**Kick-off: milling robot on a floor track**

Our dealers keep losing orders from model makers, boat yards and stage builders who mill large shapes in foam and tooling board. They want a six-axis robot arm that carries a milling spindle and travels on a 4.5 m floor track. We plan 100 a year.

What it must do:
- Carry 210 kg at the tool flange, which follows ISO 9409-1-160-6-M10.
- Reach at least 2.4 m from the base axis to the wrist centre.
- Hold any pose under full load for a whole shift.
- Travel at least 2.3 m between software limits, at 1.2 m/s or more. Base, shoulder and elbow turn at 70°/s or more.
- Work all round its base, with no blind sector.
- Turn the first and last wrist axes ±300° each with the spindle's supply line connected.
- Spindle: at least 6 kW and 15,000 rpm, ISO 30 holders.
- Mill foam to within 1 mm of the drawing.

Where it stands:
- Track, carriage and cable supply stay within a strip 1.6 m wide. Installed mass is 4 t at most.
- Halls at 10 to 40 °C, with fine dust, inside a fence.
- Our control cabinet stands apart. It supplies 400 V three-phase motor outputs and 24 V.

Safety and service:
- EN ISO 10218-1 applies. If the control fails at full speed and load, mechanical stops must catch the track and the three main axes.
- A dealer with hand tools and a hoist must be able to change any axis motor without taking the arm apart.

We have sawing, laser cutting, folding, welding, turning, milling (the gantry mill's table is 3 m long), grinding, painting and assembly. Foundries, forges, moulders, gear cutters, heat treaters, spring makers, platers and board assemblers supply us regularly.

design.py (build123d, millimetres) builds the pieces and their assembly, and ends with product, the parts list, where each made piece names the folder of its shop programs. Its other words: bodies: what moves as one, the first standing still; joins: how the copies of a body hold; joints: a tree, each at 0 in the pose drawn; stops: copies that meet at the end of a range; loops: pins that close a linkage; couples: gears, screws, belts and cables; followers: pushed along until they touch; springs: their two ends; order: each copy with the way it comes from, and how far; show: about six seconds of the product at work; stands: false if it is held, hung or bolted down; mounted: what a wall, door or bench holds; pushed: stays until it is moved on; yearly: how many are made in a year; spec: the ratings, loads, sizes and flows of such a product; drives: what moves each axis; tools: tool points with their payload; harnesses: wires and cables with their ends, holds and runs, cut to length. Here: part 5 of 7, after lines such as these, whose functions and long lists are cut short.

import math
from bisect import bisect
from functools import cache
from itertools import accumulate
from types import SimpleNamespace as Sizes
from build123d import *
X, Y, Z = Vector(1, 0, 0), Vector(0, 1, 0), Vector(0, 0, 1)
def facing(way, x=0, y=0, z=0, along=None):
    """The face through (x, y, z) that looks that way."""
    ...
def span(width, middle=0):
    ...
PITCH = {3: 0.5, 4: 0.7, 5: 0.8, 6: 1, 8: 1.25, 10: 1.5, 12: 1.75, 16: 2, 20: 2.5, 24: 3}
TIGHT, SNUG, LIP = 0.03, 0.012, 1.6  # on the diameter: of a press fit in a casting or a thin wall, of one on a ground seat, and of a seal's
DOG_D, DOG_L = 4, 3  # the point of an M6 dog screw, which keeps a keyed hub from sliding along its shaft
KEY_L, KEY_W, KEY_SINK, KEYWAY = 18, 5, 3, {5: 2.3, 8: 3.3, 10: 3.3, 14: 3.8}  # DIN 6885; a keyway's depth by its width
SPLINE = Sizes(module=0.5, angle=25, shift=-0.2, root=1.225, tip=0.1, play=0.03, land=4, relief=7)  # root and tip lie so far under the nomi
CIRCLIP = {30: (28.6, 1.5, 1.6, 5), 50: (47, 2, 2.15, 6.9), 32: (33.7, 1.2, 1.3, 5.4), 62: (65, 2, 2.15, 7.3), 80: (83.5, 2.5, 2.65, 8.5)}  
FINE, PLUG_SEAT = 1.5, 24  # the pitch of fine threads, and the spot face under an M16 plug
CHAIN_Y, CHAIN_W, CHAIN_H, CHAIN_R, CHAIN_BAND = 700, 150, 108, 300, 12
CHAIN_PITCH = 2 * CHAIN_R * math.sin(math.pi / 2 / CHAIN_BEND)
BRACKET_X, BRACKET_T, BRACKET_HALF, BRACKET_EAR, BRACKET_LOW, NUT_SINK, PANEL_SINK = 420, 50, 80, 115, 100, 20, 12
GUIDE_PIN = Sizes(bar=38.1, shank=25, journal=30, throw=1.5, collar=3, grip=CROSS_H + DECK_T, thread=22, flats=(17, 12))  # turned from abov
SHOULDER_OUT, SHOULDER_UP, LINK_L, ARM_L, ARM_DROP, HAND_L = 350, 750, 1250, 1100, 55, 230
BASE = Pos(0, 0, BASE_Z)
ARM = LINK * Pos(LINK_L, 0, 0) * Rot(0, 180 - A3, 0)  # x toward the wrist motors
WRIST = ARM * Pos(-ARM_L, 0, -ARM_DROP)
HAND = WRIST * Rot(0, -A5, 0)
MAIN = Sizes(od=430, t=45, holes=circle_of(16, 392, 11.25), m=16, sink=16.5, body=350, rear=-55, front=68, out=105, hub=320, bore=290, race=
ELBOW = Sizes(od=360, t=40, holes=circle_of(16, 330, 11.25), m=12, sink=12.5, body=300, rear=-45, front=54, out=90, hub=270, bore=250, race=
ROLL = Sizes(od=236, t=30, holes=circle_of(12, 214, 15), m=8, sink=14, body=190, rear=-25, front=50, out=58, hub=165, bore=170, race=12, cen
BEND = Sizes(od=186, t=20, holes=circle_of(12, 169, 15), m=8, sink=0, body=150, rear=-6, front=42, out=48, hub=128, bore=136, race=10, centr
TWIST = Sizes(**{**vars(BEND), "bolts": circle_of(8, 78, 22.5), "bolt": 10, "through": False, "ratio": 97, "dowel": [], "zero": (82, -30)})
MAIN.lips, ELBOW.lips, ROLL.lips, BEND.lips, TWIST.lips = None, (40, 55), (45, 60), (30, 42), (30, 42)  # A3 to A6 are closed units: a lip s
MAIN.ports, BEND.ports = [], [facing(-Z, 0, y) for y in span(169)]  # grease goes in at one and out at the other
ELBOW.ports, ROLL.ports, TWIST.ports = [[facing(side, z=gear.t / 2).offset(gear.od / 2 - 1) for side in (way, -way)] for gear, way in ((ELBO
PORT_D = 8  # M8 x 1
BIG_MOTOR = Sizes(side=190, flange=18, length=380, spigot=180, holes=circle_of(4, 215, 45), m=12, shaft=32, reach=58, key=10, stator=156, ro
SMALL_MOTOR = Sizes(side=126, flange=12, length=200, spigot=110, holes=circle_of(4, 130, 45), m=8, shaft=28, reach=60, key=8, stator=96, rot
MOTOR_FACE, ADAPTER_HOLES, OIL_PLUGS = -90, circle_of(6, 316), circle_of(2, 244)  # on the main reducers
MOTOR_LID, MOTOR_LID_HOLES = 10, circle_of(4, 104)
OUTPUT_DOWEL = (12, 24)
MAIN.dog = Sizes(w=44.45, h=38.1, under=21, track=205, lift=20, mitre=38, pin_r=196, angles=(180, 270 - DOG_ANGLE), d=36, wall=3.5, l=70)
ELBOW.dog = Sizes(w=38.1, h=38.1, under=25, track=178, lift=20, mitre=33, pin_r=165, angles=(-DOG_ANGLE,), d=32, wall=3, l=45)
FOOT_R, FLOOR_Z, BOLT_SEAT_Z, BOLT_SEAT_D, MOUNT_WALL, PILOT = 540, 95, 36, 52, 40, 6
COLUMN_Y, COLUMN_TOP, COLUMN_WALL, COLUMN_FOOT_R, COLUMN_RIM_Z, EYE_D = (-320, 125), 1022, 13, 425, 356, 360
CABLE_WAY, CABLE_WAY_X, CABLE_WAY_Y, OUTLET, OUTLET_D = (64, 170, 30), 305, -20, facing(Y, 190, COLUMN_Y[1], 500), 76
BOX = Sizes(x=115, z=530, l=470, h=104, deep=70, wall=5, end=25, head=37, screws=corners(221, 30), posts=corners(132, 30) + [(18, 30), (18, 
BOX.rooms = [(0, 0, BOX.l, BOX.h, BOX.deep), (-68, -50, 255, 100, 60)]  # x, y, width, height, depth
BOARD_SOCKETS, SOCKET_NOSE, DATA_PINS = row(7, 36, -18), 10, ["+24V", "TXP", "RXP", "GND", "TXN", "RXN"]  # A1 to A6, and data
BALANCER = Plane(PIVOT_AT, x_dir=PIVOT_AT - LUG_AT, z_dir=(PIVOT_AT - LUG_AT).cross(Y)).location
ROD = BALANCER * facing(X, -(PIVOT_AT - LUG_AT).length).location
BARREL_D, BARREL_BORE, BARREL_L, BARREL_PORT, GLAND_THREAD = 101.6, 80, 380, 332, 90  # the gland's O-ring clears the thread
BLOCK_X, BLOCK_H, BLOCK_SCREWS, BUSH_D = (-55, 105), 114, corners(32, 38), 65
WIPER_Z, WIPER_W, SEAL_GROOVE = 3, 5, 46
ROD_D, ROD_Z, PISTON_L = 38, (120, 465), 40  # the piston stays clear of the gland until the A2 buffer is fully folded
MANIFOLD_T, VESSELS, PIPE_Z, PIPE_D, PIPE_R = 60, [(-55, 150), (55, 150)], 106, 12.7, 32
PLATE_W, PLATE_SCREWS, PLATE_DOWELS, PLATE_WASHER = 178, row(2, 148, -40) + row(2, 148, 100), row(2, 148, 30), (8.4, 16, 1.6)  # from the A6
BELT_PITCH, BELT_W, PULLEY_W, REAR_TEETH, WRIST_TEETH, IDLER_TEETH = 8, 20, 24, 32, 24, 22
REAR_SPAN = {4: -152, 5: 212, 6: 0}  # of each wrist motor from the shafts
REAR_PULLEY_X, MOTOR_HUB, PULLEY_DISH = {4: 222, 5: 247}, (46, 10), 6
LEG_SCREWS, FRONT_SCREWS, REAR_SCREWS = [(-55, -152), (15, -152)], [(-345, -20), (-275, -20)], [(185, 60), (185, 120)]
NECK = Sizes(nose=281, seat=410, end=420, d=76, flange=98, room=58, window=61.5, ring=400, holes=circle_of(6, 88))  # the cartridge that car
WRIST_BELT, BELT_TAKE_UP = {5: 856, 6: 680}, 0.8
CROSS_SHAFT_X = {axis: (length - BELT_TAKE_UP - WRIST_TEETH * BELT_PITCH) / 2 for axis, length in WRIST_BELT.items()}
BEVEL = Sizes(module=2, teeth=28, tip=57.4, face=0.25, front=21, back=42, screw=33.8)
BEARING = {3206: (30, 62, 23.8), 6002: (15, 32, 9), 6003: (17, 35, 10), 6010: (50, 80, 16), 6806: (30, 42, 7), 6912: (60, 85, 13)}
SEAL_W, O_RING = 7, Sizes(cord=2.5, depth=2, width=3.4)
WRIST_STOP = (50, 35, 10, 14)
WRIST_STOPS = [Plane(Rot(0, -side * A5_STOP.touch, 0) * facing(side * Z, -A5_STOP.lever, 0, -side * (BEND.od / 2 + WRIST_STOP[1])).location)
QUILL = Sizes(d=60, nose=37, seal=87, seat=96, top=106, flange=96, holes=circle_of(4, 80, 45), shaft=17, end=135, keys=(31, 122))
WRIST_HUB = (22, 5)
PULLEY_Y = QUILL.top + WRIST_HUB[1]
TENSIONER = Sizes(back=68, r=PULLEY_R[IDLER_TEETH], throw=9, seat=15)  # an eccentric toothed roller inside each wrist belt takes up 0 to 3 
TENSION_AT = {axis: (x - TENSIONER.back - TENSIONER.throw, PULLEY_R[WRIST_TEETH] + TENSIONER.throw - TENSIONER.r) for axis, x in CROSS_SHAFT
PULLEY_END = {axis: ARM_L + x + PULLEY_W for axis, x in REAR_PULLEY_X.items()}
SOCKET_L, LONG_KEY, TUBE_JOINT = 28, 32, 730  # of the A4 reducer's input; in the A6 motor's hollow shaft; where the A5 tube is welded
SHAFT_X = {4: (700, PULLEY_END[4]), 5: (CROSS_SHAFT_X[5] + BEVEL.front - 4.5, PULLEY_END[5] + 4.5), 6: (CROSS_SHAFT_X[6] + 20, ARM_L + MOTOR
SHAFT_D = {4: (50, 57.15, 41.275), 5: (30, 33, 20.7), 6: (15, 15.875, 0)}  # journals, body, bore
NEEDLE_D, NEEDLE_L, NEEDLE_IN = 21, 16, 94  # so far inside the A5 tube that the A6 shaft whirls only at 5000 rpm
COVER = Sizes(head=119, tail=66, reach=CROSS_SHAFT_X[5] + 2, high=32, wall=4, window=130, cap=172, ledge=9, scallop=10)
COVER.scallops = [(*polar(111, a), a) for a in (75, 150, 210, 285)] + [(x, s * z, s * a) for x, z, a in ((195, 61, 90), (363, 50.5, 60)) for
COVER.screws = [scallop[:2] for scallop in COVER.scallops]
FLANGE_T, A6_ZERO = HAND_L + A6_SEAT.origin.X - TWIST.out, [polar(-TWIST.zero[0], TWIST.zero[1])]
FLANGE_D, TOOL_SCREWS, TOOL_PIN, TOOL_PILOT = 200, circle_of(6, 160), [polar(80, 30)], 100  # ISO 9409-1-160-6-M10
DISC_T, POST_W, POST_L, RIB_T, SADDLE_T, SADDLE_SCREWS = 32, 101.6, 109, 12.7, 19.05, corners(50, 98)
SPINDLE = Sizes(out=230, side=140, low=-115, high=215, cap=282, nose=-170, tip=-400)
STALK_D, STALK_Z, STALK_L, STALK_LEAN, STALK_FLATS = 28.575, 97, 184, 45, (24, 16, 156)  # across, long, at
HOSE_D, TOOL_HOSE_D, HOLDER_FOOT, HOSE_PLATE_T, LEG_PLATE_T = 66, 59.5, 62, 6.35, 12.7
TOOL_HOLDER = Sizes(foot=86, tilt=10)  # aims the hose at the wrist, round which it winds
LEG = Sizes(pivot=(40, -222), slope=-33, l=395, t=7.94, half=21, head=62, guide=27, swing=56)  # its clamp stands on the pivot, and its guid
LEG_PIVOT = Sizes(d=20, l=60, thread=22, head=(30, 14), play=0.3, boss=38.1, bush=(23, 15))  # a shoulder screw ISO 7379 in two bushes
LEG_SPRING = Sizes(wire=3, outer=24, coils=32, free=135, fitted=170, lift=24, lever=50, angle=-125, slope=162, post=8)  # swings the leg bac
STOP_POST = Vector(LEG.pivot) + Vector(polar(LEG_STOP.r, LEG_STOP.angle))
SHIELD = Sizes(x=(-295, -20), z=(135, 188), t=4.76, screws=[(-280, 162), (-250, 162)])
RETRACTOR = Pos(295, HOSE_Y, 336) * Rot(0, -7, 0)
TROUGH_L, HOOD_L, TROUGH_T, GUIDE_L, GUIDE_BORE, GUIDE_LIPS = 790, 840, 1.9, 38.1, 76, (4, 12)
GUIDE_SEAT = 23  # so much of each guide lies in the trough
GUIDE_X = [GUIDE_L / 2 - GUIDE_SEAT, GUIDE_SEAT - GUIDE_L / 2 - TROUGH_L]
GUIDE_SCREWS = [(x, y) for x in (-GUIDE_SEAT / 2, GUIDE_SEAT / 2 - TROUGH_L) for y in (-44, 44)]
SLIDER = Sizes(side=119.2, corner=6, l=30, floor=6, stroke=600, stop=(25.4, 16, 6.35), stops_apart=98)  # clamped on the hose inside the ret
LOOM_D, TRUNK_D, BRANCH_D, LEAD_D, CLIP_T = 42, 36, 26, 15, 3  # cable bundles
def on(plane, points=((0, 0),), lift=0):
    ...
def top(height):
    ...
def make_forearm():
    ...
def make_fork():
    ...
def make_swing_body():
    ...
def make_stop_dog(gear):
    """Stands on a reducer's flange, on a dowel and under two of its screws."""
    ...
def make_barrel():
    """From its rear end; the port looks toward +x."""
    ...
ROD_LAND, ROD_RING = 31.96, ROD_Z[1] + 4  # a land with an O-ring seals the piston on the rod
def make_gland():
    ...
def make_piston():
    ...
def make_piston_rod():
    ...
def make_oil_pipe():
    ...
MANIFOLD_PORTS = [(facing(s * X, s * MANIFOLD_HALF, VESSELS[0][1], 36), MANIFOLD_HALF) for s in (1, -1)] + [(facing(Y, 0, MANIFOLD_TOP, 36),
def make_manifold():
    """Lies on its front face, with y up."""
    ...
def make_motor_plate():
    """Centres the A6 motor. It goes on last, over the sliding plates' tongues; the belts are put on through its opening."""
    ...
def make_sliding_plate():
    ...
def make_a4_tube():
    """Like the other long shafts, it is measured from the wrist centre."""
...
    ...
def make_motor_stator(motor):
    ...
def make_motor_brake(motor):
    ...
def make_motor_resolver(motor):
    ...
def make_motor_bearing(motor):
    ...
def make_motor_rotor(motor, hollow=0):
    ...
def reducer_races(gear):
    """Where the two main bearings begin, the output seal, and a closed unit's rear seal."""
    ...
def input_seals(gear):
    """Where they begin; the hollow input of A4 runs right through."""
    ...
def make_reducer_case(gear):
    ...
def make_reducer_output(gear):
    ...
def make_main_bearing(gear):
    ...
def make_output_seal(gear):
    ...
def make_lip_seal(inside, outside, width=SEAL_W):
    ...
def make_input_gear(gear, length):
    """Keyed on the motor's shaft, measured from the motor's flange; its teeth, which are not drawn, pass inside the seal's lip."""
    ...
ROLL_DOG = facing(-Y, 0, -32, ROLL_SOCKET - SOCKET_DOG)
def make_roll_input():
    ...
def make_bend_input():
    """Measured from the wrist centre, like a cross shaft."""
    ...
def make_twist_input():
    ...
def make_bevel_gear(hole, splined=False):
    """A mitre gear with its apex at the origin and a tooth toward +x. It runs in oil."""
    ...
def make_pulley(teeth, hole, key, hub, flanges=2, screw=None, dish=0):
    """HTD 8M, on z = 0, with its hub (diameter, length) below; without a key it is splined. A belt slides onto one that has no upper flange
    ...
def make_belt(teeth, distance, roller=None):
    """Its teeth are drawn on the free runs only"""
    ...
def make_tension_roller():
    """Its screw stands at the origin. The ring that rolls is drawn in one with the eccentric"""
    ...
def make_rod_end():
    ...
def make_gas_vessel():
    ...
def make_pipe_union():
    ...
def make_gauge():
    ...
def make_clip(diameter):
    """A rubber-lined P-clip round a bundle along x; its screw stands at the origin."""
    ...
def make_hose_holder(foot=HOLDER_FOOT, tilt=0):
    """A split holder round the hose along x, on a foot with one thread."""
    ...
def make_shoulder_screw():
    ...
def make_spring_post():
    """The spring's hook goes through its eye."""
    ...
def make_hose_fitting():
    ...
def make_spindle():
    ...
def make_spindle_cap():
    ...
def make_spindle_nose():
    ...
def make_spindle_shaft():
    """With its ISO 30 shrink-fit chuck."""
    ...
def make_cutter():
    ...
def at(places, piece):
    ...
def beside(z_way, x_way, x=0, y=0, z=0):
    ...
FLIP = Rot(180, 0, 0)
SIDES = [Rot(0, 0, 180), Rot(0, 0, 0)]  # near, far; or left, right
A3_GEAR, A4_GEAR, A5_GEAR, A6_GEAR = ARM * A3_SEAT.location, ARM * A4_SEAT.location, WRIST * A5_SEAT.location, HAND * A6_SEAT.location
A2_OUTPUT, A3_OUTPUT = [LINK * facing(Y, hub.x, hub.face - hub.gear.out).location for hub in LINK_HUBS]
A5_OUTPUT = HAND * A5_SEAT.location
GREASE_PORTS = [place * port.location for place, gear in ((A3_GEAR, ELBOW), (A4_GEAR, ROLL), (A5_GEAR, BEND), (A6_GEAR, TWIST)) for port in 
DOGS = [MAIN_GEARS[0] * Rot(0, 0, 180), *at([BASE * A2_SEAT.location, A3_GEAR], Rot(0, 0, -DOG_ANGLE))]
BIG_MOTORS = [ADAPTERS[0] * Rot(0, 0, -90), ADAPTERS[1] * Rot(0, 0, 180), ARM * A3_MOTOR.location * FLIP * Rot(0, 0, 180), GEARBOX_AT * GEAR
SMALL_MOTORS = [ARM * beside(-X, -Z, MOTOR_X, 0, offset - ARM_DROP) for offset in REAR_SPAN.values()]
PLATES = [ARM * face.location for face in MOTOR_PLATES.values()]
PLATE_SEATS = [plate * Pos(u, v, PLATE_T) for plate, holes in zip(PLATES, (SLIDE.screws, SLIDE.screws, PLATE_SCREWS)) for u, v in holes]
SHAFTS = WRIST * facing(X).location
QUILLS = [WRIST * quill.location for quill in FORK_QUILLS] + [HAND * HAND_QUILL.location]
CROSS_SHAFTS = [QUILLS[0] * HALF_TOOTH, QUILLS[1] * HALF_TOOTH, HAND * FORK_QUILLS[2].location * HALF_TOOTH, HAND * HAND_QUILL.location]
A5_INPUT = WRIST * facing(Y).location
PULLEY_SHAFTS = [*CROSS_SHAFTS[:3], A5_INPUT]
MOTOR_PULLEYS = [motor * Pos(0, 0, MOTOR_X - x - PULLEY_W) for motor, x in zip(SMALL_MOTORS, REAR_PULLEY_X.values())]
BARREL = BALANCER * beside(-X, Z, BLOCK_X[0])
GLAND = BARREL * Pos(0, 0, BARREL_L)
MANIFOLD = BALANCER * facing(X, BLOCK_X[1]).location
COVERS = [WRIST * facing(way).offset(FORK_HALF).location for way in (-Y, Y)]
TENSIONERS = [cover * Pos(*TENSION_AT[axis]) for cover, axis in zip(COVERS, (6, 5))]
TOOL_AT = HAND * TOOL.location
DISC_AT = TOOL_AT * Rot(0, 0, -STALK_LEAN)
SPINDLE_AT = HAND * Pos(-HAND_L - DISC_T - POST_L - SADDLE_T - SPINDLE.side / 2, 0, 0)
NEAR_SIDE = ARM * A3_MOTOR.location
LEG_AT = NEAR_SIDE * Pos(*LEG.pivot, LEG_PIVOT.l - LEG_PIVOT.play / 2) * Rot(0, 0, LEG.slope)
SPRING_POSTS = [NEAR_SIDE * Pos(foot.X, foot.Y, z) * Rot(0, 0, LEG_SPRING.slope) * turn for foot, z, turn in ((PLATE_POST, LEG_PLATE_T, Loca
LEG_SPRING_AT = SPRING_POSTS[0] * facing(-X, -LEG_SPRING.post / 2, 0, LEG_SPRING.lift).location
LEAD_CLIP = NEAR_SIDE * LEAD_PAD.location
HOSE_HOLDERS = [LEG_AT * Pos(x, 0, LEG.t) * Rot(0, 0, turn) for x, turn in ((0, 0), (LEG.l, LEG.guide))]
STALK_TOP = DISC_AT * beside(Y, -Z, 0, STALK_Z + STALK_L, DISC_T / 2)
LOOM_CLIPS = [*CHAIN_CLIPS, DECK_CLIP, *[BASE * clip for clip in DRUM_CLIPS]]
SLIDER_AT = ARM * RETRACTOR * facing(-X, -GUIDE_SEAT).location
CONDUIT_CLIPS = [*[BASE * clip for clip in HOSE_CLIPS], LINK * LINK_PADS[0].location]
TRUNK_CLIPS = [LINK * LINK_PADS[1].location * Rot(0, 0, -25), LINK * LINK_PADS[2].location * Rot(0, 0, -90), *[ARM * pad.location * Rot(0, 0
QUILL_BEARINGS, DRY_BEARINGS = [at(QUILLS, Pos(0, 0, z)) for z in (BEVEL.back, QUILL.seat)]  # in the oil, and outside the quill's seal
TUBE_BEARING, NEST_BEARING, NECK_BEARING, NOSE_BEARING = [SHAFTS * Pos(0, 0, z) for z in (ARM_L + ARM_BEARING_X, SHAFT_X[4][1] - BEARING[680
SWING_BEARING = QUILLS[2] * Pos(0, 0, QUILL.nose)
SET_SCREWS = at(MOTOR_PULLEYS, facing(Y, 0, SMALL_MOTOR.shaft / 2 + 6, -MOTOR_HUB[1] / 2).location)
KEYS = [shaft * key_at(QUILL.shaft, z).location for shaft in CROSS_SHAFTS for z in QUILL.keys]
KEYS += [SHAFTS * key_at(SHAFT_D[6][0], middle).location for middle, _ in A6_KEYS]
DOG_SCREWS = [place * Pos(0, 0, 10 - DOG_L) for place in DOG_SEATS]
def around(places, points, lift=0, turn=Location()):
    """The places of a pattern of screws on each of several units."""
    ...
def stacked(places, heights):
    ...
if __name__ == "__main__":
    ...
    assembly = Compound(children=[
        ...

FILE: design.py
        BARREL * make_barrel(),  # Barrel-1
        GLAND * make_gland(),  # Gland-1
        GLAND * Pos(0, 0, -20) * make_lip_seal(ROD_D, SEAL_GROOVE, 6),  # Rod seal-1
        GLAND * Pos(0, 0, WIPER_Z) * make_lip_seal(ROD_D, SEAL_GROOVE, WIPER_W),  # Rod wiper-1
        GLAND * Pos(0, 0, -34) * make_o_ring(78, 3),  # Gland O-ring-1
        ROD * make_piston_rod(),  # Piston rod-1
        ROD * Pos(0, 0, ROD_Z[1]) * make_piston(),  # Piston-1
        ROD * Pos(0, 0, ROD_Z[1] + 16) * make_sleeve(66, BARREL_BORE + LIP, 8),  # Piston seal-1
        ROD * Pos(0, 0, ROD_RING + O_RING.width / 2) * make_o_ring(28, O_RING.cord),  # Rod O-ring-1
        ROD * make_rod_end(),  # Rod end-1
        BALANCER * make_oil_pipe(),  # Oil pipe-1
        MANIFOLD * make_manifold(),  # Manifold-1
        *at(around([MANIFOLD], BLOCK_SCREWS, MANIFOLD_T), make_cap_screw(10, 80)),  # Manifold screw
        *at(around([MANIFOLD], VESSELS, 0, FLIP), make_gas_vessel()),  # Gas vessel
        MANIFOLD * Pos(0, PIPE_Z, 0) * FLIP * make_pipe_union(),  # Pipe union-1
        MANIFOLD * MANIFOLD_PORTS[0][0].location * make_gauge(),  # Pressure gauge-1
        MANIFOLD * MANIFOLD_PORTS[1][0].location * make_valve(20, 16),  # Burst disc-1
        MANIFOLD * MANIFOLD_PORTS[2][0].location * make_valve(17, 36),  # Fill coupling-1
        ARM * make_forearm(),  # Forearm-1
        A3_GEAR * make_reducer_case(ELBOW),  # A3 reducer case-1
        A3_OUTPUT * make_reducer_output(ELBOW),  # A3 reducer output-1
        *at(stacked([A3_GEAR], reducer_races(ELBOW)[:2]), make_main_bearing(ELBOW)),  # A3 reducer bearing
        *at(stacked([A3_GEAR], reducer_races(ELBOW)[2:]), make_output_seal(ELBOW)),  # A3 reducer seal
        *at(stacked([A3_GEAR], input_seals(ELBOW)), make_lip_seal(*ELBOW.lips)),  # A3 reducer input seal
        BIG_MOTORS[2] * make_input_gear(ELBOW, 242),  # A3 reducer input-1
        BIG_MOTORS[2] * Pos(0, 0, 242) * make_cap_screw(10, 200),  # A3 input screw-1
        *at(around(DOGS[2:], ELBOW.holes[1:-1], ELBOW.t - ELBOW.sink), make_cap_screw(12, 55)),  # A3 case screw
        DOGS[2] * Pos(0, 0, ELBOW.t) * make_stop_dog(ELBOW),  # Elbow stop dog-1
        *at(around(DOGS[2:], ELBOW.holes[::15], ELBOW.t + ELBOW.dog.under), make_cap_screw(12, 90)),  # Elbow stop screw
        *at(PLATES[:2], make_sliding_plate()),  # Sliding plate
        PLATES[2] * make_motor_plate(),  # Motor plate-1
        PLATES[2] * Pos(*PLATE_DOWELS[0], -12) * make_dowel(6, 24),  # Plate dowel-1
        PLATES[2] * Pos(*PLATE_DOWELS[1], -12) * Rot(0, 0, 90) * make_clocking_dowel(6, 24),  # Plate diamond dowel-1
        *at(PLATE_SEATS, make_sleeve(*PLATE_WASHER)),  # Plate washer
        *at(stacked(PLATE_SEATS, PLATE_WASHER[2:]), make_cap_screw(8, 35)),  # Motor plate screw
        *at(SMALL_MOTORS, make_motor_housing(SMALL_MOTOR)),  # Wrist motor housing
        *at(stacked(SMALL_MOTORS, motor_rooms(SMALL_MOTOR)[:1]), make_motor_stator(SMALL_MOTOR)),  # Wrist motor stator
        *at(SMALL_MOTORS[:2], make_motor_rotor(SMALL_MOTOR)),  # Wrist motor rotor
        SMALL_MOTORS[2] * Rot(0, 0, -90) * make_motor_rotor(SMALL_MOTOR, SHAFT_D[6][0]),  # A6 motor rotor-1
        *at(stacked(SMALL_MOTORS, [-19, motor_rooms(SMALL_MOTOR)[1]]), make_motor_bearing(SMALL_MOTOR)),  # Wrist motor bearing
        *at(stacked(SMALL_MOTORS, motor_rooms(SMALL_MOTOR)[2:3]), make_motor_brake(SMALL_MOTOR)),  # Wrist motor brake
        *at(stacked(SMALL_MOTORS, motor_rooms(SMALL_MOTOR)[3:]), make_motor_resolver(SMALL_MOTOR)),  # Wrist motor resolver
        *at(around(SMALL_MOTORS, SMALL_MOTOR.holes, -SMALL_MOTOR.flange, FLIP), make_cap_screw(8, 25)),  # Wrist motor screw
        *at(MOTOR_PULLEYS, make_pulley(REAR_TEETH, SMALL_MOTOR.shaft, SMALL_MOTOR.key, MOTOR_HUB, screw=-MOTOR_HUB[1] / 2)),  # Motor pulley
        SHAFTS * Pos(0, 0, ARM_L + REAR_PULLEY_X[4]) * make_pulley(REAR_TEETH, SHAFT_D[4][0], None, (58, 11), 1, dish=PULLEY_DISH),  # A4 tube pulley-1
        SHAFTS * Pos(0, 0, ARM_L + REAR_PULLEY_X[5]) * make_pulley(REAR_TEETH, SHAFT_D[5][0], None, (33, 1), 1),  # A5 tube pulley-1
        ARM * beside(X, -Z, REAR_PULLEY_X[4], 0, -ARM_DROP) * make_belt(REAR_TEETH, -REAR_SPAN[4]),  # A4 motor belt-1
        ARM * beside(X, Z, REAR_PULLEY_X[5], 0, -ARM_DROP) * make_belt(REAR_TEETH, REAR_SPAN[5]),  # A5 motor belt-1
        SHAFTS * make_a4_tube(),  # A4 tube-1
        SHAFTS * make_a5_gear_shaft(),  # A5 gear shaft-1
        SHAFTS * make_a5_tube(),  # A5 tube-1
        SHAFTS * make_a6_shaft(),  # A6 shaft-1
        SHAFTS * Pos(0, 0, NOSE_BACK) * make_shoulder_ring(),  # Shoulder ring-1
        SHAFTS * Pos(0, 0, PULLEY_END[4] - PULLEY_DISH) * make_circlip(50),  # A4 circlip-1
        *at(stacked([SHAFTS], [CROSS_SHAFT_X[5] + BEVEL.front - CIRCLIP[30][1], PULLEY_END[5]]), make_circlip(30)),  # A5 circlip
        TUBE_BEARING * Pos(0, 0, BEARING[6010][2]) * make_circlip(80),  # Forearm circlip-1
        NECK_BEARING * Pos(0, 0, BEARING[3206][2]) * make_circlip(62),  # Neck circlip-1
        NOSE_BEARING * FLIP * make_circlip(32),  # Nose circlip-1
        *at(SET_SCREWS, make_set_screw()),  # Set screw
        *at(DOG_SCREWS, make_dog_screw()),  # Dog screw
        TUBE_BEARING * make_inner_ring(*BEARING[6010]),  # A4 tube bearing inner ring-1
        TUBE_BEARING * make_outer_ring(*BEARING[6010]),  # A4 tube bearing outer ring-1
        NEST_BEARING * make_inner_ring(*BEARING[6806]),  # A5 tube bearing inner ring-1
        NEST_BEARING * make_outer_ring(*BEARING[6806]),  # A5 tube bearing outer ring-1
        NECK_BEARING * make_inner_ring(*BEARING[3206]),  # Neck bearing inner ring-1
        NECK_BEARING * make_outer_ring(*BEARING[3206]),  # Neck bearing outer ring-1
        NOSE_BEARING * make_inner_ring(*BEARING[6002]),  # Nose bearing inner ring-1
        NOSE_BEARING * make_outer_ring(*BEARING[6002]),  # Nose bearing outer ring-1
        *at(stacked([SHAFTS], [SHAFT_X[5][0] + NEEDLE_IN, SHAFT_X[5][1] - NEEDLE_IN - NEEDLE_L]), make_sleeve(SHAFT_D[6][0] + 0.04, NEEDLE_D, NEEDLE_L)),  # Needle bearing
        SHAFTS * make_neck_cartridge(),  # Neck cartridge-1
        *at(around([SHAFTS], NECK.holes, NECK.end), make_cap_screw(5, 20)),  # Cartridge screw
        SHAFTS * Pos(0, 0, NECK.ring + O_RING.width / 2) * make_o_ring(72, O_RING.cord),  # Cartridge O-ring-1
        SHAFTS * Pos(0, 0, NECK.end - SEAL_W - 1) * make_sleeve(SHAFT_D[5][1] - LIP, BEARING[3206][1], SEAL_W),  # Neck seal-1
        A4_GEAR * make_reducer_case(ROLL),  # A4 reducer case-1
        A4_GEAR * make_reducer_output(ROLL),  # A4 reducer output-1
        *at(stacked([A4_GEAR], reducer_races(ROLL)[:2]), make_main_bearing(ROLL)),  # A4 reducer bearing
        *at(stacked([A4_GEAR], reducer_races(ROLL)[2:]), make_output_seal(ROLL)),  # A4 reducer seal
        *at(stacked([A4_GEAR], input_seals(ROLL)), make_lip_seal(*ROLL.lips)),  # A4 reducer input seal
        A4_GEAR * make_roll_input(),  # A4 reducer input-1
        *at(around([A4_GEAR], ROLL.holes, ROLL.t - ROLL.sink), make_cap_screw(8, 35)),  # A4 case screw
        *at(around([A4_GEAR], ROLL.bolts, ROLL.rear + ROLL.bolt + 6, FLIP), make_cap_screw(10, 90)),  # A4 output screw
        *at([place * Pos(*gear.dowel[0], gear.out + OUTPUT_DOWEL[1] / 2) * FLIP * Rot(0, 0, 90) for place, gear in ((A4_GEAR, ROLL), (A5_OUTPUT, BEND))], make_clocking_dowel(*OUTPUT_DOWEL)),  # Output dowel
        WRIST * make_fork(),  # Wrist fork-1
        *at([WRIST * pad.location for pad in WRIST_STOPS], make_buffer(*WRIST_STOP, 5)),  # Wrist buffer
        SHAFTS * Pos(0, 0, CROSS_SHAFT_X[5]) * make_bevel_gear(SHAFT_D[5][0], True),  # A5 bevel gear-1
        SHAFTS * Pos(0, 0, CROSS_SHAFT_X[6]) * make_bevel_gear(SHAFT_D[6][0]),  # A6 bevel gear-1
        *at(QUILLS, make_quill()),  # Quill
        *at(stacked(QUILLS, [QUILL.seal + O_RING.width / 2]), make_o_ring(56, O_RING.cord)),  # Quill O-ring
        *at(stacked(QUILLS, [QUILL.seal]), make_sleeve(QUILL_SEAL[0] - LIP, QUILL_SEAL[1], SEAL_W)),  # Quill seal
        *at(CROSS_SHAFTS, make_cross_shaft()),  # Cross shaft
        *at(CROSS_SHAFTS, make_bevel_gear(QUILL.shaft)),  # Cross bevel gear
        *at(KEYS[:-1], make_key(KEY_L)),  # Key
        KEYS[-1] * make_key(LONG_KEY),  # Long key-1
        *at(QUILL_BEARINGS, make_inner_ring(*BEARING[6003])),  # Quill bearing inner ring
        *at(QUILL_BEARINGS, make_outer_ring(*BEARING[6003])),  # Quill bearing outer ring
        *at(DRY_BEARINGS, make_inner_ring(*BEARING[6003])),  # Sealed quill bearing inner ring
        *at(DRY_BEARINGS, make_outer_ring(*BEARING[6003])),  # Sealed quill bearing outer ring
        *at(around(QUILLS, QUILL.holes, QUILL.top), make_cap_screw(6, 20)),  # Quill screw
        *at(stacked(PULLEY_SHAFTS[:2], [PULLEY_Y]), make_pulley(WRIST_TEETH, QUILL.shaft, KEY_W, WRIST_HUB, 2, PULLEY_W / 2)),  # Wrist pulley
        *at(stacked(PULLEY_SHAFTS[2:], [PULLEY_Y]), make_pulley(WRIST_TEETH, QUILL.shaft, KEY_W, WRIST_HUB, 1, PULLEY_W / 2)),  # Open pulley
        *at(TENSIONERS, make_tension_roller()),  # Tension roller
        *at(stacked(TENSIONERS, [TENSIONER.seat]), make_cap_screw(8, 30)),  # Tension screw
        A5_INPUT * Pos(0, 0, PULLEY_Y) * make_belt(WRIST_TEETH, CROSS_SHAFT_X[5], TENSION_AT[5]),  # A5 wrist belt-1
        QUILLS[2] * Pos(0, 0, PULLEY_Y) * make_belt(WRIST_TEETH, CROSS_SHAFT_X[6], TENSION_AT[6]),  # A6 wrist belt-1
        A5_GEAR * make_reducer_case(BEND),  # A5 reducer case-1
        A5_OUTPUT * make_reducer_output(BEND),  # A5 reducer output-1
        *at(stacked([A5_GEAR], reducer_races(BEND)[:2]), make_main_bearing(BEND)),  # A5 reducer bearing
        *at(stacked([A5_GEAR], reducer_races(BEND)[2:]), make_output_seal(BEND)),  # A5 reducer seal
        *at(stacked([A5_GEAR], input_seals(BEND)), make_lip_seal(*BEND.lips)),  # A5 reducer input seal
        A5_INPUT * make_bend_input(),  # A5 reducer input-1
        *at(around([A5_GEAR], BEND.holes, 0, FLIP) + around([A6_GEAR], TWIST.holes, TWIST.t), make_cap_screw(8, 35)),  # Wrist case screw
        *at(around([A5_OUTPUT], BEND.bolts, BEND.rear + BEND.bolt + 6, FLIP), make_cap_screw(12, 55)),  # A5 output screw
        *at(COVERS, make_belt_cover()),  # Belt cover
        *at(around(COVERS, COVER.screws, COVER.ledge), make_cap_screw(5, 16)),  # Cover screw
        *at(stacked(COVERS, [COVER.high]), make_wrist_cap()),  # Wrist cap
        HAND * make_swing_body(),  # Swing body-1
        SWING_BEARING * make_inner_ring(*BEARING[6912]),  # Swing bearing inner ring-1
        SWING_BEARING * make_outer_ring(*BEARING[6912]),  # Swing bearing outer ring-1
        SWING_BEARING * Pos(0, 0, BEARING[6912][2]) * make_sleeve(QUILL.d - LIP, BEARING[6912][1], SEAL_W),  # Swing seal-1
        A6_GEAR * make_reducer_case(TWIST),  # A6 reducer case-1
        A6_GEAR * make_reducer_output(TWIST),  # A6 reducer output-1
        *at(stacked([A6_GEAR], reducer_races(TWIST)[:2]), make_main_bearing(TWIST)),  # A6 reducer bearing
        *at(stacked([A6_GEAR], reducer_races(TWIST)[2:]), make_output_seal(TWIST)),  # A6 reducer seal
        *at(stacked([A6_GEAR], input_seals(TWIST)), make_lip_seal(*TWIST.lips)),  # A6 reducer input seal
        CROSS_SHAFTS[3] * make_twist_input(),  # A6 reducer input-1
        *at(GREASE_PORTS, make_grease_plug()),  # Grease plug
        TOOL_AT * Pos(0, 0, -FLANGE_T) * make_tool_flange(),  # Tool flange-1
        *at(around([TOOL_AT], TWIST.bolts, -PILOT - 11), make_cap_screw(10, 30)),  # Flange screw
        TOOL_AT * Pos(*TOOL_PIN[0], -11) * make_dowel(10, 24),  # Flange dowel-1
        DISC_AT * make_bracket_disc(),  # Bracket disc-1
        TOOL_AT * Pos(0, 0, DISC_T) * make_bracket_post(),  # Bracket post-1
        *at([TOOL_AT * turn * Pos(0, POST_W / 2, DISC_T) for turn in SIDES], make_bracket_rib()),  # Bracket rib
        TOOL_AT * Pos(0, 0, DISC_T + POST_L) * make_spindle_plate(),  # Spindle plate-1
        *at(around([TOOL_AT], TOOL_SCREWS, DISC_T), make_cap_screw(10, 50)),  # Tool screw
        *at(around([TOOL_AT], SADDLE_SCREWS, DISC_T + POST_L, FLIP), make_cap_screw(10, 35)),  # Spindle screw
        SPINDLE_AT * make_spindle(),  # Spindle housing-1
        SPINDLE_AT * make_spindle_cap(),  # Spindle cap-1
        SPINDLE_AT * make_spindle_nose(),  # Spindle nose-1
        SPINDLE_AT * make_spindle_shaft(),  # Spindle shaft-1
        SPINDLE_AT * make_cutter(),  # Cutter-1
        DISC_AT * STALK.location * make_hose_stalk(),  # Hose stalk-1
        *at(HOSE_HOLDERS, make_hose_holder()),  # Hose holder
        STALK_TOP * make_hose_holder(TOOL_HOLDER.foot, TOOL_HOLDER.tilt),  # Angled hose holder-1
        HOSE_HOLDERS[1] * Pos(0, 0, -LEG.t) * FLIP * make_cap_screw(16, 25),  # Holder screw-1

        LEG_AT * make_hose_leg(),  # Hose leg-1
        NEAR_SIDE * make_leg_plate(),  # Leg plate-1
        NEAR_SIDE * Pos(*LEG.pivot, LEG_PLATE_T) * make_leg_boss(),  # Leg boss-1
        NEAR_SIDE * Pos(STOP_POST.X, STOP_POST.Y, LEG_PLATE_T) * make_leg_stop(),  # Leg stop-1
        *at(stacked([NEAR_SIDE * Pos(*LEG.pivot, LEG_PLATE_T)], [0, LEG_BOSS_L - LEG_PIVOT.bush[1] - 1]), make_sleeve(LEG_PIVOT.d + 0.02, *LEG_PIVOT.bush)),  # Leg bush
        LEG_AT * Pos(0, 0, -LEG_PIVOT.l) * FLIP * make_shoulder_screw(),  # Leg pivot screw-1
        *at(SPRING_POSTS, make_spring_post()),  # Spring post
        LEG_SPRING_AT * make_leg_spring(),  # Leg spring-1
        NEAR_SIDE * make_front_stay(),  # Front stay-1
        NEAR_SIDE * make_rear_stay(),  # Rear stay-1
        NEAR_SIDE * make_cable_shield(),  # Cable shield-1
        *at(around([NEAR_SIDE], SHIELD.screws, HOSE_PLATE_T), make_cap_screw(6, 12)),  # Shield screw
        *at(around([NEAR_SIDE], LEG_SCREWS, LEG_PLATE_T), make_cap_screw(10, 30)),  # Leg screw
        *at(around([NEAR_SIDE], FRONT_SCREWS + REAR_SCREWS, HOSE_PLATE_T), make_cap_screw(10, 25)),  # Stay screw
        ARM * RETRACTOR * make_retractor_trough(),  # Retractor trough-1
        ARM * RETRACTOR * make_retractor_hood(),  # Retractor hood-1
        *at([ARM * RETRACTOR * facing(out, x).location for out, x in zip((X, -X), GUIDE_X)], make_hose_guide()),  # Hose guide
        SLIDER_AT * make_hose_slider(),  # Hose slider-1
        SLIDER_AT * Pos(0, 0, SLIDER.floor) * make_return_spring(),  # Return spring-1
        *at([ARM * RETRACTOR * Pos(-GUIDE_SEAT - SLIDER.l - SLIDER.stroke, y, TROUGH_T - HOLDER_FOOT) for y in span(SLIDER.stops_apart)], make_slider_stop()),  # Slider stop
        *at(around([ARM * RETRACTOR * FLIP, ARM * RETRACTOR], GUIDE_SCREWS, HOLDER_FOOT), make_cap_screw(6, 16)),  # Retractor screw
        BASE * OUTLET.location * make_hose_fitting(),  # Hose fitting-1
        BASE * OUTLET.offset(-COLUMN_WALL - 7).location * make_nut(75, 85, 7),  # Fitting nut-1
        *at(LOOM_CLIPS, make_clip(LOOM_D)),  # Loom clip
        *at(CONDUIT_CLIPS, make_clip(HOSE_D)),  # Hose clip
        *at(TRUNK_CLIPS[:4], make_clip(TRUNK_D)),  # Trunk clip
        TRUNK_CLIPS[4] * make_clip(BRANCH_D),  # Branch clip-1
        LEAD_CLIP * make_clip(LEAD_D),  # Lead clip-1
        *at(stacked(LOOM_CLIPS[2:] + CONDUIT_CLIPS + TRUNK_CLIPS + [LEAD_CLIP], [CLIP_T]), make_cap_screw(8, 12)),  # Clip screw
    ])


# ---- The product
ORANGE, DARK, BLACK, GREY = "#e0621c paint", "#2e2f31 paint", "black paint", "#9a9c9e paint"
S235, C45, DC01, IRON, CAST_ALU, ALU = "mild steel S235", "steel C45", "steel DC01", "ductile iron", "aluminium A356", "aluminium 6061-T6"


def copies(name, first, last=None):
    return [f"{name}-{k}" for k in range(first, (last or first) + 1)]


def point(place, x=0, y=0, z=0):
    return [round(v, 3) for v in (place * Pos(x, y, z)).position]


def way(place, direction=Z):
    return [round(v, 6) for v in (place * Pos(direction)).position - place.position]


def made(material, finish, *names):
    return {name: {"folder": name.lower().replace(" ", "_"), "material": material, "finish": finish} for name in names}


def bought(name, material, finish, grams, *threads):
    return {"bought": name, "material": material, "finish": finish, "grams": grams, "threads": [t for group in threads for t in group]}


def threads(plane, points, size, depth, pitch=None, male=False):
    return [{"male": male, "d": size, "pitch": pitch or PITCH[size], "from": point(p), "to": point(p, z=-depth)} for p in on(plane, points)]


def thread(plane, size, depth, pitch=None, male=False):
    return threads(plane, [(0, 0)], size, depth, pitch, male)


def motor_pieces(name, size, title, kilos):
    shares = {"housing": ("aluminium", "#17171b paint", 260), "stator": ("steel", "copper", 380), "rotor": ("steel", "bright steel", 230), "bearing": ("bearing steel", "bright steel", 10), "brake": ("steel", "blackened steel", 100), "resolver": ("steel", "zinc steel", 10)}
    tapped = {"rotor": thread(top(size.reach), 10, 24), "housing": threads(facing(-Z, z=-size.length), MOTOR_LID_HOLES, 10, 24) if size is BIG_MOTOR else []}
    return {f"{name} {part}": bought(title, material, finish, kilos * share, tapped.get(part, [])) for part, (material, finish, share) in shares.items()}


def reducer_pieces(name, gear, torque, kilos, *input_threads):
    title = f"cycloidal reducer {gear.od}, {gear.ratio} to 1, {torque} N m, {'oil filled' if gear is MAIN else 'sealed at both ends, grease filled'}, with main bearings"
    return {
        f"{name} case": bought(title, "alloy steel", ORANGE, kilos * 360, threads(facing(-Z, z=gear.rear), ADAPTER_HOLES, 8, 20) if gear is MAIN else [], *[thread(port, PORT_D, gear.t / 2, 1) for port in gear.ports]),
        f"{name} output": bought(title, "alloy steel", "grey steel", kilos * 540, [] if gear.through else threads(top(gear.out), gear.bolts, gear.bolt, 2 * gear.bolt), thread(top(gear.out), 16, 20, FINE) if gear is MAIN else []),
        f"{name} bearing": bought(title, "bearing steel", "bright steel", kilos * 38),
        f"{name} seal": bought(title, "rubber FKM", "black rubber", kilos * 2),
        f"{name} input": bought(title, "alloy steel", "bright steel", kilos * 22, *input_threads),
        **({f"{name} input seal": bought(title, "rubber FKM", "black rubber", 15)} if gear.lips else {}),
    }


def circlip(size):
    floor, thickness, width, _ = CIRCLIP[size]
    kind = "shaft circlip DIN 471" if floor < size else "bore circlip DIN 472"
    return bought(f"{kind} {size} x {thickness}, groove {floor} x {width}", "spring steel", "blackened steel", round(0.09 * size * thickness)) | {"flexible": True}


def motor(name, k):
    """The copies that stand still in the k-th motor of a size."""
    return [f"{name} motor {part}-{k}" for part in ("housing", "stator", "brake", "resolver")] + copies(f"{name} motor bearing", 2 * k - 1, 2 * k)


def case(name, k=1):
    return [f"{name} reducer case-{k}", *copies(f"{name} reducer seal", k, k if name == "Main" else 2), *copies(f"{name} reducer bearing", 2 * k - 1, 2 * k)]


def carrier(name, k=1):
    return [f"{name} reducer output-{k}"] + copies(f"{name} reducer input seal", 1, 2 if name == "A4" else 1) * (name != "Main")


def grease_plugs(axis):
    return copies("Grease plug", 2 * axis - 5, 2 * axis - 4)


def stop_set(axis):
    """The dog, its dowel, its two buffers and their screws."""
    name, k = ("Stop", axis) if axis < 3 else ("Elbow stop", 1)
    return [f"{name} dog-{k}", f"Stop dowel-{axis}", *copies(f"{name} buffer", 2 * k - 1, 2 * k), *copies("Buffer screw", 2 * axis - 1, 2 * axis)]


def quill_rings(ring, k):
    return [f"{name} bearing {ring} ring-{k}" for name in ("Quill", "Sealed quill")]


def quill(k):
    return [f"Quill-{k}", f"Quill O-ring-{k}", f"Quill seal-{k}", *quill_rings("outer", k), *copies("Quill screw", 4 * k - 3, 4 * k)]


def cross_shaft(k):
    return [f"Cross shaft-{k}", f"Cross bevel gear-{k}", f"Dog screw-{k + 6}", *copies("Key", 2 * k - 1, 2 * k), *quill_rings("inner", k)]


def rings(name, k=1):
    return [f"{name} bearing {ring} ring-{k}" for ring in ("inner", "outer")]


SCREW_SIZES = {  # all threads are set in medium thread-locker; it also seals the input screws against the oil
    "Rail": "16x30", "Rack": "10x55", "Tray": "8x16", "Bracket": "16x60", "Wiper": "8x90", "Switch plate": "10x20", "End": "12x25", "Guard": "6x10", "Deck": "10x20", "Anchor": "8x20", "Spacer": "8x50", "Junction": "6x16",
    "Socket": "6x12", "Drum": "6x8", "Floor": "6x16", "Main case": "16x55", "Output": "16x65", "Motor flange": "8x50", "Main motor": "12x40", "Input": "10x100", "Box": "6x50", "Manifold": "10x80",
    "A3 input": "10x200", "A3 case": "12x55", "Motor plate": "8x35", "Wrist motor": "8x25", "A4 case": "8x35", "A4 output": "10x90", "Quill": "6x20", "Wrist case": "8x35", "A5 output": "12x55",
    "Cover": "5x16", "Flange": "10x30", "Tool": "10x50", "Spindle": "10x35", "Holder": "16x25", "Leg": "10x30", "Tension": "8x30", "Stay": "10x25", "Retractor": "6x16", "Clip": "8x12", "Gearbox": "12x200", "Small": "3x8",
    "Riser": "20x55", "Stop": "16x90", "Elbow stop": "12x90", "Column pin": "10x30", "Link pin": "16x40", "Cartridge": "5x20", "Shield": "6x12", "Back": "6x10", "Buffer": "8x16", "Joint": "16x40",
}
TRACK_GEARBOX, SPINDLE_UNIT = "right-angle planetary reducer, 11 to 1, 500 N m", "air-cooled milling spindle motor 400 V 7.5 kW 18000 rpm, with thermal switch, ISO 30 shrink-fit chuck"
WRIST_MOTOR = "AC servo motor 400 V 2.3 kW, 8.5 N m at stall, 25 peak, 3000 rpm, with 24 V brake, resolver and Pt1000 winding sensor"

PIECES = {
    **made(S235, DARK, "Foot plate", "Bed beam", "Cross member", "Rail seat", "Rack seat", "Short rack seat", "Joint plate", "Tapped joint plate", "End plate", "End beam", "Low end plate", "Low end beam", "Reference block"),
    **made(S235, ORANGE, "Deck", "Side bar", "Cross bar", "Drive shelf", "Shelf rib", "Striker gusset", "Striker plate", "Deck ring", "Riser foot", "Riser shell", "Riser top"),
    **made(S235, BLACK, "Switch plate", "Guard foot", "Guard arm", "Chain driver", "Hose leg", "Leg plate", "Leg boss", "Leg stop", "Front stay", "Rear stay", "Oil pipe", "Retractor trough", "Slider stop"),
    **made(S235, GREY, "Guard plate", "Socket stand", "Stand cheek", "Cable shield"),
    **made(S235, "#6c7079 paint", "Retractor hood"),
    **made(S235, "zinc steel", "End washer"),
    **made("galvanised steel DX51D", "zinc steel", "Chain tray", "Box back"),
    **made("structural steel S355", BLACK, "Eye block", "Barrel"),
    **made("structural steel S355", "blackened steel", "Stop dog", "Elbow stop dog", "Stop buffer", "Elbow stop buffer"),
    **made(IRON, BLACK, "Trailing stop"),
    **made(DC01, DARK, "Drum cover", "Drum door"),
    **made(C45, "bright steel", "Guide rail", "Rack", "A4 tube", "A5 gear shaft", "A5 tube", "A6 shaft", "Shoulder ring", "Cross shaft", "Quill", "Neck cartridge"),
    **made("alloy steel 42CrMo4", "bright steel", "Column pin", "Link pin", "Guide pin", "Tool flange", "Hose stalk"),  # from quenched and tempered bar
    **made("alloy steel 42CrMo4", "chrome", "Piston rod"),
    **made("case-hardening steel 16MnCr5", "bright steel", "Pinion"),
    **made("cast iron", "grey steel", "Gland", "Piston"),
    **made(IRON, ORANGE, "Roller bracket", "Base", "Rotating column", "Link arm", "Swing body"),
    **made(CAST_ALU, ORANGE, "Forearm", "Wrist fork", "Belt cover"),
    **made(ALU, ORANGE, "Motor plate", "Sliding plate"),
    **made(ALU, BLACK, "Motor flange"),
    **made("aluminium 7075-T6", BLACK, "Manifold"),
    **made(ALU, "aluminium", "Bracket disc", "Bracket post", "Bracket rib", "Spindle plate"),
    **made(CAST_ALU, GREY, "Wiper box"),
    **made(CAST_ALU, "#22262b paint", "Board box"),
    **made("PA12", "#22262b plastic", "Wrist cap"),
    **made("acetal (POM)", "black plastic", "Hose guide"),
    **made("PP", "black plastic", "Loom floor", "Loom guide"),
    **made("spring steel", "grey steel", "Return spring", "Leg spring"),
    **made("felt", "grey felt", "Wiper felt"),
    **made("rubber EPDM", "black rubber", "Box gasket"),
    **made("FR4", "green plastic", "Resolver board"),
    **{f"{use} screw": {"bought": f"ISO4762 M{size}", "finish": "blackened steel"} for use, size in SCREW_SIZES.items()},
    **{f"{use} bearing {ring} ring": {"bought": f"BEARING {number}"} for use, number in (("Quill", 6003), ("Nose", 6002)) for ring in ("inner", "outer")},
    **{f"{use} bearing {ring} ring": bought(f"sealed ball bearing {number}-2RS", "bearing steel", "bright steel", grams * share) for use, number, grams in (("A4 tube", 6010, 260), ("A5 tube", 6806, 26), ("Sealed quill", 6003, 39), ("Swing", 6912, 190)) for ring, share in (("inner", 0.3), ("outer", 0.7))},
    **{f"Neck bearing {ring} ring": bought("double-row angular contact ball bearing 3206, 30 x 62 x 23.8", "bearing steel", "bright steel", grams) for ring, grams in (("inner", 90), ("outer", 200))},
    **{f"{use} circlip": circlip(size) for use, size in (("Guide", 30), ("A4", 50), ("A5", 30), ("Forearm", 80), ("Neck", 62), ("Nose", 32))},
    **{f"{use} seal": bought(f"rotary shaft seal {inside} x {outside} x {SEAL_W}, type A, fkm", "rubber FKM", "black rubber", grams) for use, inside, outside, grams in (("Quill", *QUILL_SEAL, 6), ("Neck", 33, 62, 28), ("Swing", 60, 85, 35))},
    **{f"{use} O-ring": {"bought": f"ORING {inside}x{O_RING.cord}", "material": "rubber NBR"} for use, inside in (("Rod", 28), ("Quill", 56), ("Cartridge", 72))},
    "Motor lid screw": {"bought": "ISO4762 M10x20", "finish": "zinc steel"},
    **{f"{use} {part}": {"bought": size} for use in ("Levelling", "Jack") for part, size in (("bolt", "ISO4017 M20x55"), ("nut", "ISO4032 M20"))},
    "Roller washer": {"bought": "ISO7089 M24"},
    "Plate washer": {"bought": "ISO7089 M8"},
    "Floor washer": {"bought": "ISO7089 M6"},
    "Base bolt": {"bought": "ISO4017 M24x65"},
    "Base dowel": {"bought": "ISO2338 16x40"},
    "Diamond dowel": bought("diamond locating pin 16 x 40, shank 12, hardened", "alloy steel", "bright steel", 38),
    "Plate dowel": {"bought": "ISO2338 6x24"},
    "Plate diamond dowel": bought("straight diamond locating pin 6 x 24, hardened", "alloy steel", "bright steel", 4),
    "Output dowel": bought("straight diamond locating pin 12 x 24, hardened", "alloy steel", "bright steel", 18),
    "Bracket dowel": {"bought": "ISO2338 16x40"},
    "Joint dowel": {"bought": "ISO2338 12x32"},
    "Flange dowel": {"bought": "ISO2338 10x24"},
    "Anchor nut": {"bought": "ISO4032 M8"},
    "Roller nut": {"bought": "ISO4035 M24x1.5"},
    "Set screw": {"bought": "ISO4026 M6x6"},
    "Dog screw": bought("set screw with dog point ISO 4028 M6x10, 45H", "alloy steel", "blackened steel", 1.3, thread(Plane.XY, 6, 10 - DOG_L, male=True)),
    "Earth stud": bought("earth stud M8 with collar and nut", "brass", "nickel", 20, thread(Plane.XY, 8, 12, male=True)),
    "Edge trim": bought("self-gripping edge grommet strip for 2 mm sheet", "rubber EPDM", "black rubber", 18),
    "Tension roller": bought(f"eccentric toothed idler HTD 8M, {IDLER_TEETH} teeth, 22 wide, on a sealed ball bearing", "steel", "bright steel", 240),
    "Flange O-ring": {"bought": "ORING 295x3", "material": "rubber FKM"},
    "Gland O-ring": {"bought": "ORING 78x3", "material": "rubber NBR"},
    **motor_pieces("Main motor", BIG_MOTOR, "AC servo motor 400 V 6.6 kW, 26 N m at stall, 78 peak, 3000 rpm, with 24 V brake, resolver and Pt1000 winding sensor", 30),
    **motor_pieces("Wrist motor", SMALL_MOTOR, WRIST_MOTOR, 10),
    "A6 motor rotor": bought(WRIST_MOTOR, "steel", "bright steel", 2000),  # this motor is ordered with a hollow shaft
    **reducer_pieces("Main reducer", MAIN, 7000, 102),
    **reducer_pieces("A3 reducer", ELBOW, 4900, 60),
    **reducer_pieces("A4 reducer", ROLL, 1600, 20, thread(ROLL_DOG, 6, 7)),
    **reducer_pieces("A5 reducer", BEND, 1000, 8),
    **reducer_pieces("A6 reducer", TWIST, 1000, 8),
    "Track gearbox": bought(TRACK_GEARBOX, "aluminium", "#1c1f24 paint", 32000, threads(GEARBOX_INPUT.reverse(), BIG_MOTOR.holes, 12, 28)),
    "Track gearbox output": bought(TRACK_GEARBOX, "alloy steel", "bright steel", 6000, thread(facing(-Z, z=GEARBOX_END + 1), 12, 26)),
    "Track gearbox input": bought(TRACK_GEARBOX, "alloy steel", "bright steel", 1800),
    "Track roller": bought("stud track roller 100 x 40 with needle bearing, eccentric stud 36, M24x1.5", "bearing steel", "bright steel", 2700, thread(top(BRACKET_T - 3), 24, 19, 1.5, True)),
    "Guide roller": bought("yoke track roller NUTR30, 30 x 62 x 29", "bearing steel", "bright steel", 470),
    "End buffer": bought("cellular polyurethane crane buffer 125 x 190, 2 kJ, one M12 stud", "foam", "black rubber", 1400, thread(Plane.XY, 12, 18, male=True)),
    "Stop dowel": bought("hardened dowel ISO 8734 16 m6 x 40", "alloy steel", "bright steel", 62),
    "Wrist buffer": bought("solid polyurethane buffer 50 x 35, 90 Shore A, one M10 stud", "TPU", "black rubber", 120, thread(Plane.XY, *WRIST_STOP[2:], male=True)),
    "Column cap": bought("push-in hole plug 50", "LDPE", "#8c8f94 plastic", 12),
    "Board socket": bought("M12 socket, 8 poles, screened, IP67, for board and rear panel M16x1.5", "brass", "nickel", 16, thread(top(BOX.board + SOCKET_NOSE), 16, SOCKET_NOSE, FINE, True)),
    "Board standoff": bought("blind self-clinching standoff M3 x 16, knurled, for a 5.4 hole", "steel", "zinc steel", 3, thread(top(BOX.back + BOX.board), 3, 8)),
    "Socket nut": bought("thin nut M16x1.5", "brass", "nickel", 3, thread(top(3), 16, 3, FINE)),
    "Burst disc": bought("burst disc plug 210 bar, M16x1.5", "stainless steel", "bright steel", 60, thread(Plane.XY, 16, 12, FINE, True)),
    "Fill coupling": bought("self-sealing fill, bleed and discharge coupling with cap, 630 bar, M16x1.5", "steel", "zinc steel", 85, thread(Plane.XY, 16, 12, FINE, True)),
    "Reference sensor": bought("inductive proximity sensor M18x1, 24 V, 8 mm", "brass", "nickel", 70, thread(Plane.XY, 18, 52, 1, True)),
    "Sensor nut": bought("thin nut M18x1", "brass", "nickel", 8, thread(top(4), 18, 4, 1)),
    **{f"Energy chain {part}": bought(f"energy chain {CHAIN_W} x {CHAIN_H}, pitch {CHAIN_PITCH:.0f}, radius {CHAIN_R}, with end brackets", "PA6", "black plastic", 8000) for part in ("run", "loop")},
    "Clip spacer": bought("spacer sleeve 8.5 x 20 x 32", "steel", "zinc steel", 60),
    "Base socket": bought("heavy-duty connector, modular, 690 V, in an angled surface housing with conduit gland", "aluminium", GREY, 1100),
    "Data box": bought("junction box 140 x 90 x 70, IP65, screened, with terminals, M23 socket and EMC gland", "aluminium", "#b4b0a6 paint", 750),
    "Sensor box": bought("junction box 80 x 70 x 46, IP67, with terminals, M12 socket and gland", "aluminium", BLACK, 300),
    **{f"{use} screw": {"bought": f"ISO4762 M{SCREW_SIZES[use]}", "finish": "zinc steel"} for use in ("Switch plate", "Junction")},
    "Input seal": bought("rotary shaft seal 52 x 72 x 8, type A, fkm", "rubber FKM", "black rubber", 30),
    "Oil plug": bought("screw plug DIN 908 M16x1.5 with sealing ring", "steel", "zinc steel", 25, thread(Plane.XY, 16, 12, 1.5, True)),
    "Grease plug": bought("screw plug DIN 908 M8x1 with sealing ring", "steel", "zinc steel", 6, thread(Plane.XY, PORT_D, 8, 1, True)),
    "Grease nipple": bought("grease nipple DIN 71412 A M6", "steel", "zinc steel", 3, thread(Plane.XY, 6, 5.5, male=True)),
    "Eye seal": bought("grease seal 60 x 70 x 5, lip outward, nbr", "rubber NBR", "black rubber", 8),
    "Rod wiper": bought("hydraulic rod wiper 38 x 46 x 5, polyurethane", "TPU", "blue plastic", 3),
    "Eye bush": bought("wrapped bronze bush 60 x 65 x 40 with grease grooves", "bronze", "bronze", 170),
    "Rod seal": bought("hydraulic rod seal 38 x 46 x 6, polyurethane u-cup, 400 bar", "TPU", "blue plastic", 4),
    "Piston seal": bought("hydraulic piston seal 80 x 66 x 8, polyurethane, 400 bar", "TPU", "blue plastic", 15),
    "Rod end": bought("hydraulic rod end with sealed, maintenance-free spherical bearing 50, M30x2", "steel", "blackened steel", 2700, thread(top(ROD_Z[0]), 30, 46, 2)),
    "Gas vessel": bought("piston accumulator 0.95 l, 350 bar, nitrogen at 55 bar, M24x1.5", "steel", "#3a3c44 paint", 5500, thread(Plane.XY, 24, 18, 1.5, True)),
    "Pipe union": bought("cutting ring union for 12.7 pipe, M16x1.5", "steel", "zinc steel", 70, thread(Plane.XY, 16, 12, 1.5, True)),
    "Pressure gauge": bought("pressure gauge 63, 160 bar, back entry M16x1.5", "stainless steel", "bright steel", 210, thread(Plane.XY, 16, 12, 1.5, True)),
    "Motor pulley": bought("timing pulley HTD 8M, 32 teeth, bore 28, keyway, two flanges", "steel", "blackened steel", 850, thread(facing(Y, 0, MOTOR_HUB[0] / 2, -MOTOR_HUB[1] / 2), 6, 9)),
    **{f"A{axis} tube pulley": bought(f"timing pulley HTD 8M, 32 teeth, one flange, hub splined {SHAFT_D[axis][0]} x {SPLINE.module} to drawing", "steel", "blackened steel", 650) for axis in (4, 5)},
    **{f"{kind} pulley": bought(f"timing pulley HTD 8M, 24 teeth, bore 17, keyway, {rims}", "steel", "blackened steel", 430, thread(facing(Y, 0, QUILL.shaft / 2 + 18, PULLEY_W / 2), 6, 18)) for kind, rims in (("Wrist", "two flanges"), ("Open", "one flange"))},
    **{f"A{axis} motor belt": bought(f"timing belt HTD 8M, 20 wide, {2 * abs(REAR_SPAN[axis]) + REAR_TEETH * BELT_PITCH} long", "rubber", "black rubber", 70) for axis in (4, 5)},
    **{f"A{axis} wrist belt": bought(f"timing belt HTD 8M, 20 wide, oil resistant, {length} long", "rubber", "black rubber", 85) for axis, length in WRIST_BELT.items()},
    "A5 bevel gear": bought("hardened and lapped mitre gear, module 2, 28 teeth, hub splined 30 x 0.5 to drawing", "alloy steel", "grey steel", 150),
    **{f"{use} bevel gear": bought(f"hardened and lapped mitre gear, module 2, 28 teeth, bore {hole}, keyway", "alloy steel", "grey steel", 160, thread(facing(Y, 0, hole / 2 + 7, BEVEL.screw), 6, 7)) for use, hole in (("A6", SHAFT_D[6][0]), ("Cross", QUILL.shaft))},
    **{name: bought(f"parallel key DIN 6885 A 5 x 5 x {length}", "steel", "bright steel", length // 5) for name, length in (("Key", KEY_L), ("Long key", LONG_KEY))},
    "Needle bearing": bought("sealed needle bearing HK1516-2RS, 15 x 21 x 16", "bearing steel", "bright steel", 15),
    "Spindle housing": bought(SPINDLE_UNIT, "aluminium", "#b9b9b4 paint", 17000, threads(facing(X, SPINDLE.side / 2), SADDLE_SCREWS, 10, 20)),
    "Spindle cap": bought(SPINDLE_UNIT, "aluminium", "#2f3a5c paint", 1500),
    "Spindle nose": bought(SPINDLE_UNIT, "steel", "blackened steel", 2000),
    "Spindle shaft": bought(SPINDLE_UNIT, "alloy steel", "grey steel", 7500),
    "Cutter": bought("ball-nose foam cutter 20 x 225", "tool steel", "grey steel", 450),
    "Hose fitting": bought("conduit fitting NW50, M75x1.5", "PA6", "black plastic", 60, thread(Plane.XY, 75, 22, FINE, True)),
    "Fitting nut": bought("lock nut M75x1.5", "brass", "nickel", 105, thread(top(7), 75, 7, FINE)),
    "Hose slider": bought("split spring holder for conduit NW45", "PA6", "black plastic", 180),
    "Leg bush": bought("wrapped dry bush 20 x 23 x 15, PTFE lined", "bronze", "bronze", 11),
    "Leg pivot screw": bought("shoulder screw ISO 7379 20 x 60, M16", "alloy steel", "blackened steel", 245, thread(top(-LEG_PIVOT.l), 16, LEG_PIVOT.thread, male=True)),
    "Spring post": bought("anchor post with eye for extension springs, M8 x 30", "steel", "zinc steel", 18, thread(Plane.XY, LEG_SPRING.post, 7.5, male=True)),
    "Hose holder": bought("split conduit holder NW45 with trumpets, steel insert M16", "PA6", "black plastic", 420, thread(facing(-Z), 16, 22)),
    "Angled hose holder": bought(f"split conduit holder NW45 with trumpets, on a {TOOL_HOLDER.tilt} degree foot, steel insert M16", "PA6", "black plastic", 480, thread(facing(-Z), 16, 22)),
    **{f"{use} clip": bought(f"rubber-lined P-clip {size} x 24", "steel", "zinc steel", size) for use, size in (("Loom", LOOM_D), ("Hose", HOSE_D), ("Trunk", TRUNK_D), ("Branch", BRANCH_D), ("Lead", LEAD_D))},
}
PIECES["Rotating column"]["inside"] = PIECES["Link arm"]["inside"] = BLACK
PIECES["Barrel"]["threads"] = thread(top(BARREL_L), GLAND_THREAD, 24, 2)
PIECES["Gland"]["threads"] = thread(top(-4), GLAND_THREAD, 19, 2, True)
PIECES["Piston"]["threads"] = thread(top(PISTON_L), 30, PISTON_L - 14, 2)
PIECES["Piston rod"]["threads"] = thread(top(ROD_Z[0] - 4), 30, 36, 2, True) + thread(top(ROD_Z[1] + 40), 30, 25, 2, True)
PIECES["Guide pin"]["threads"] = thread(top(GUIDE_PIN.grip + GUIDE_PIN.thread), 24, GUIDE_PIN.thread + 2, FINE, True)
PIECES["Bracket disc"]["threads"] = thread(STALK, 20, 29, FINE)
PIECES["Hose stalk"]["threads"] = [t for stud, face in zip(STALK_STUDS, (facing(-Z), top(STALK_L))) for t in thread(face.offset(stud.l), stud.d, stud.l - 4, stud.pitch, True)]

SHELF_RIBS = copies("Shelf rib", 1, 2) + copies("Striker gusset", 1, 2)
CARRIAGE_FRAME = ["Deck-1", *copies("Side bar", 1, 2), *copies("Cross bar", 1, 2), "Drive shelf-1", *SHELF_RIBS, *copies("Striker plate", 1, 2), "Deck ring-1"]
BODIES = {
    "bed": copies("Bed beam", 1, 4),
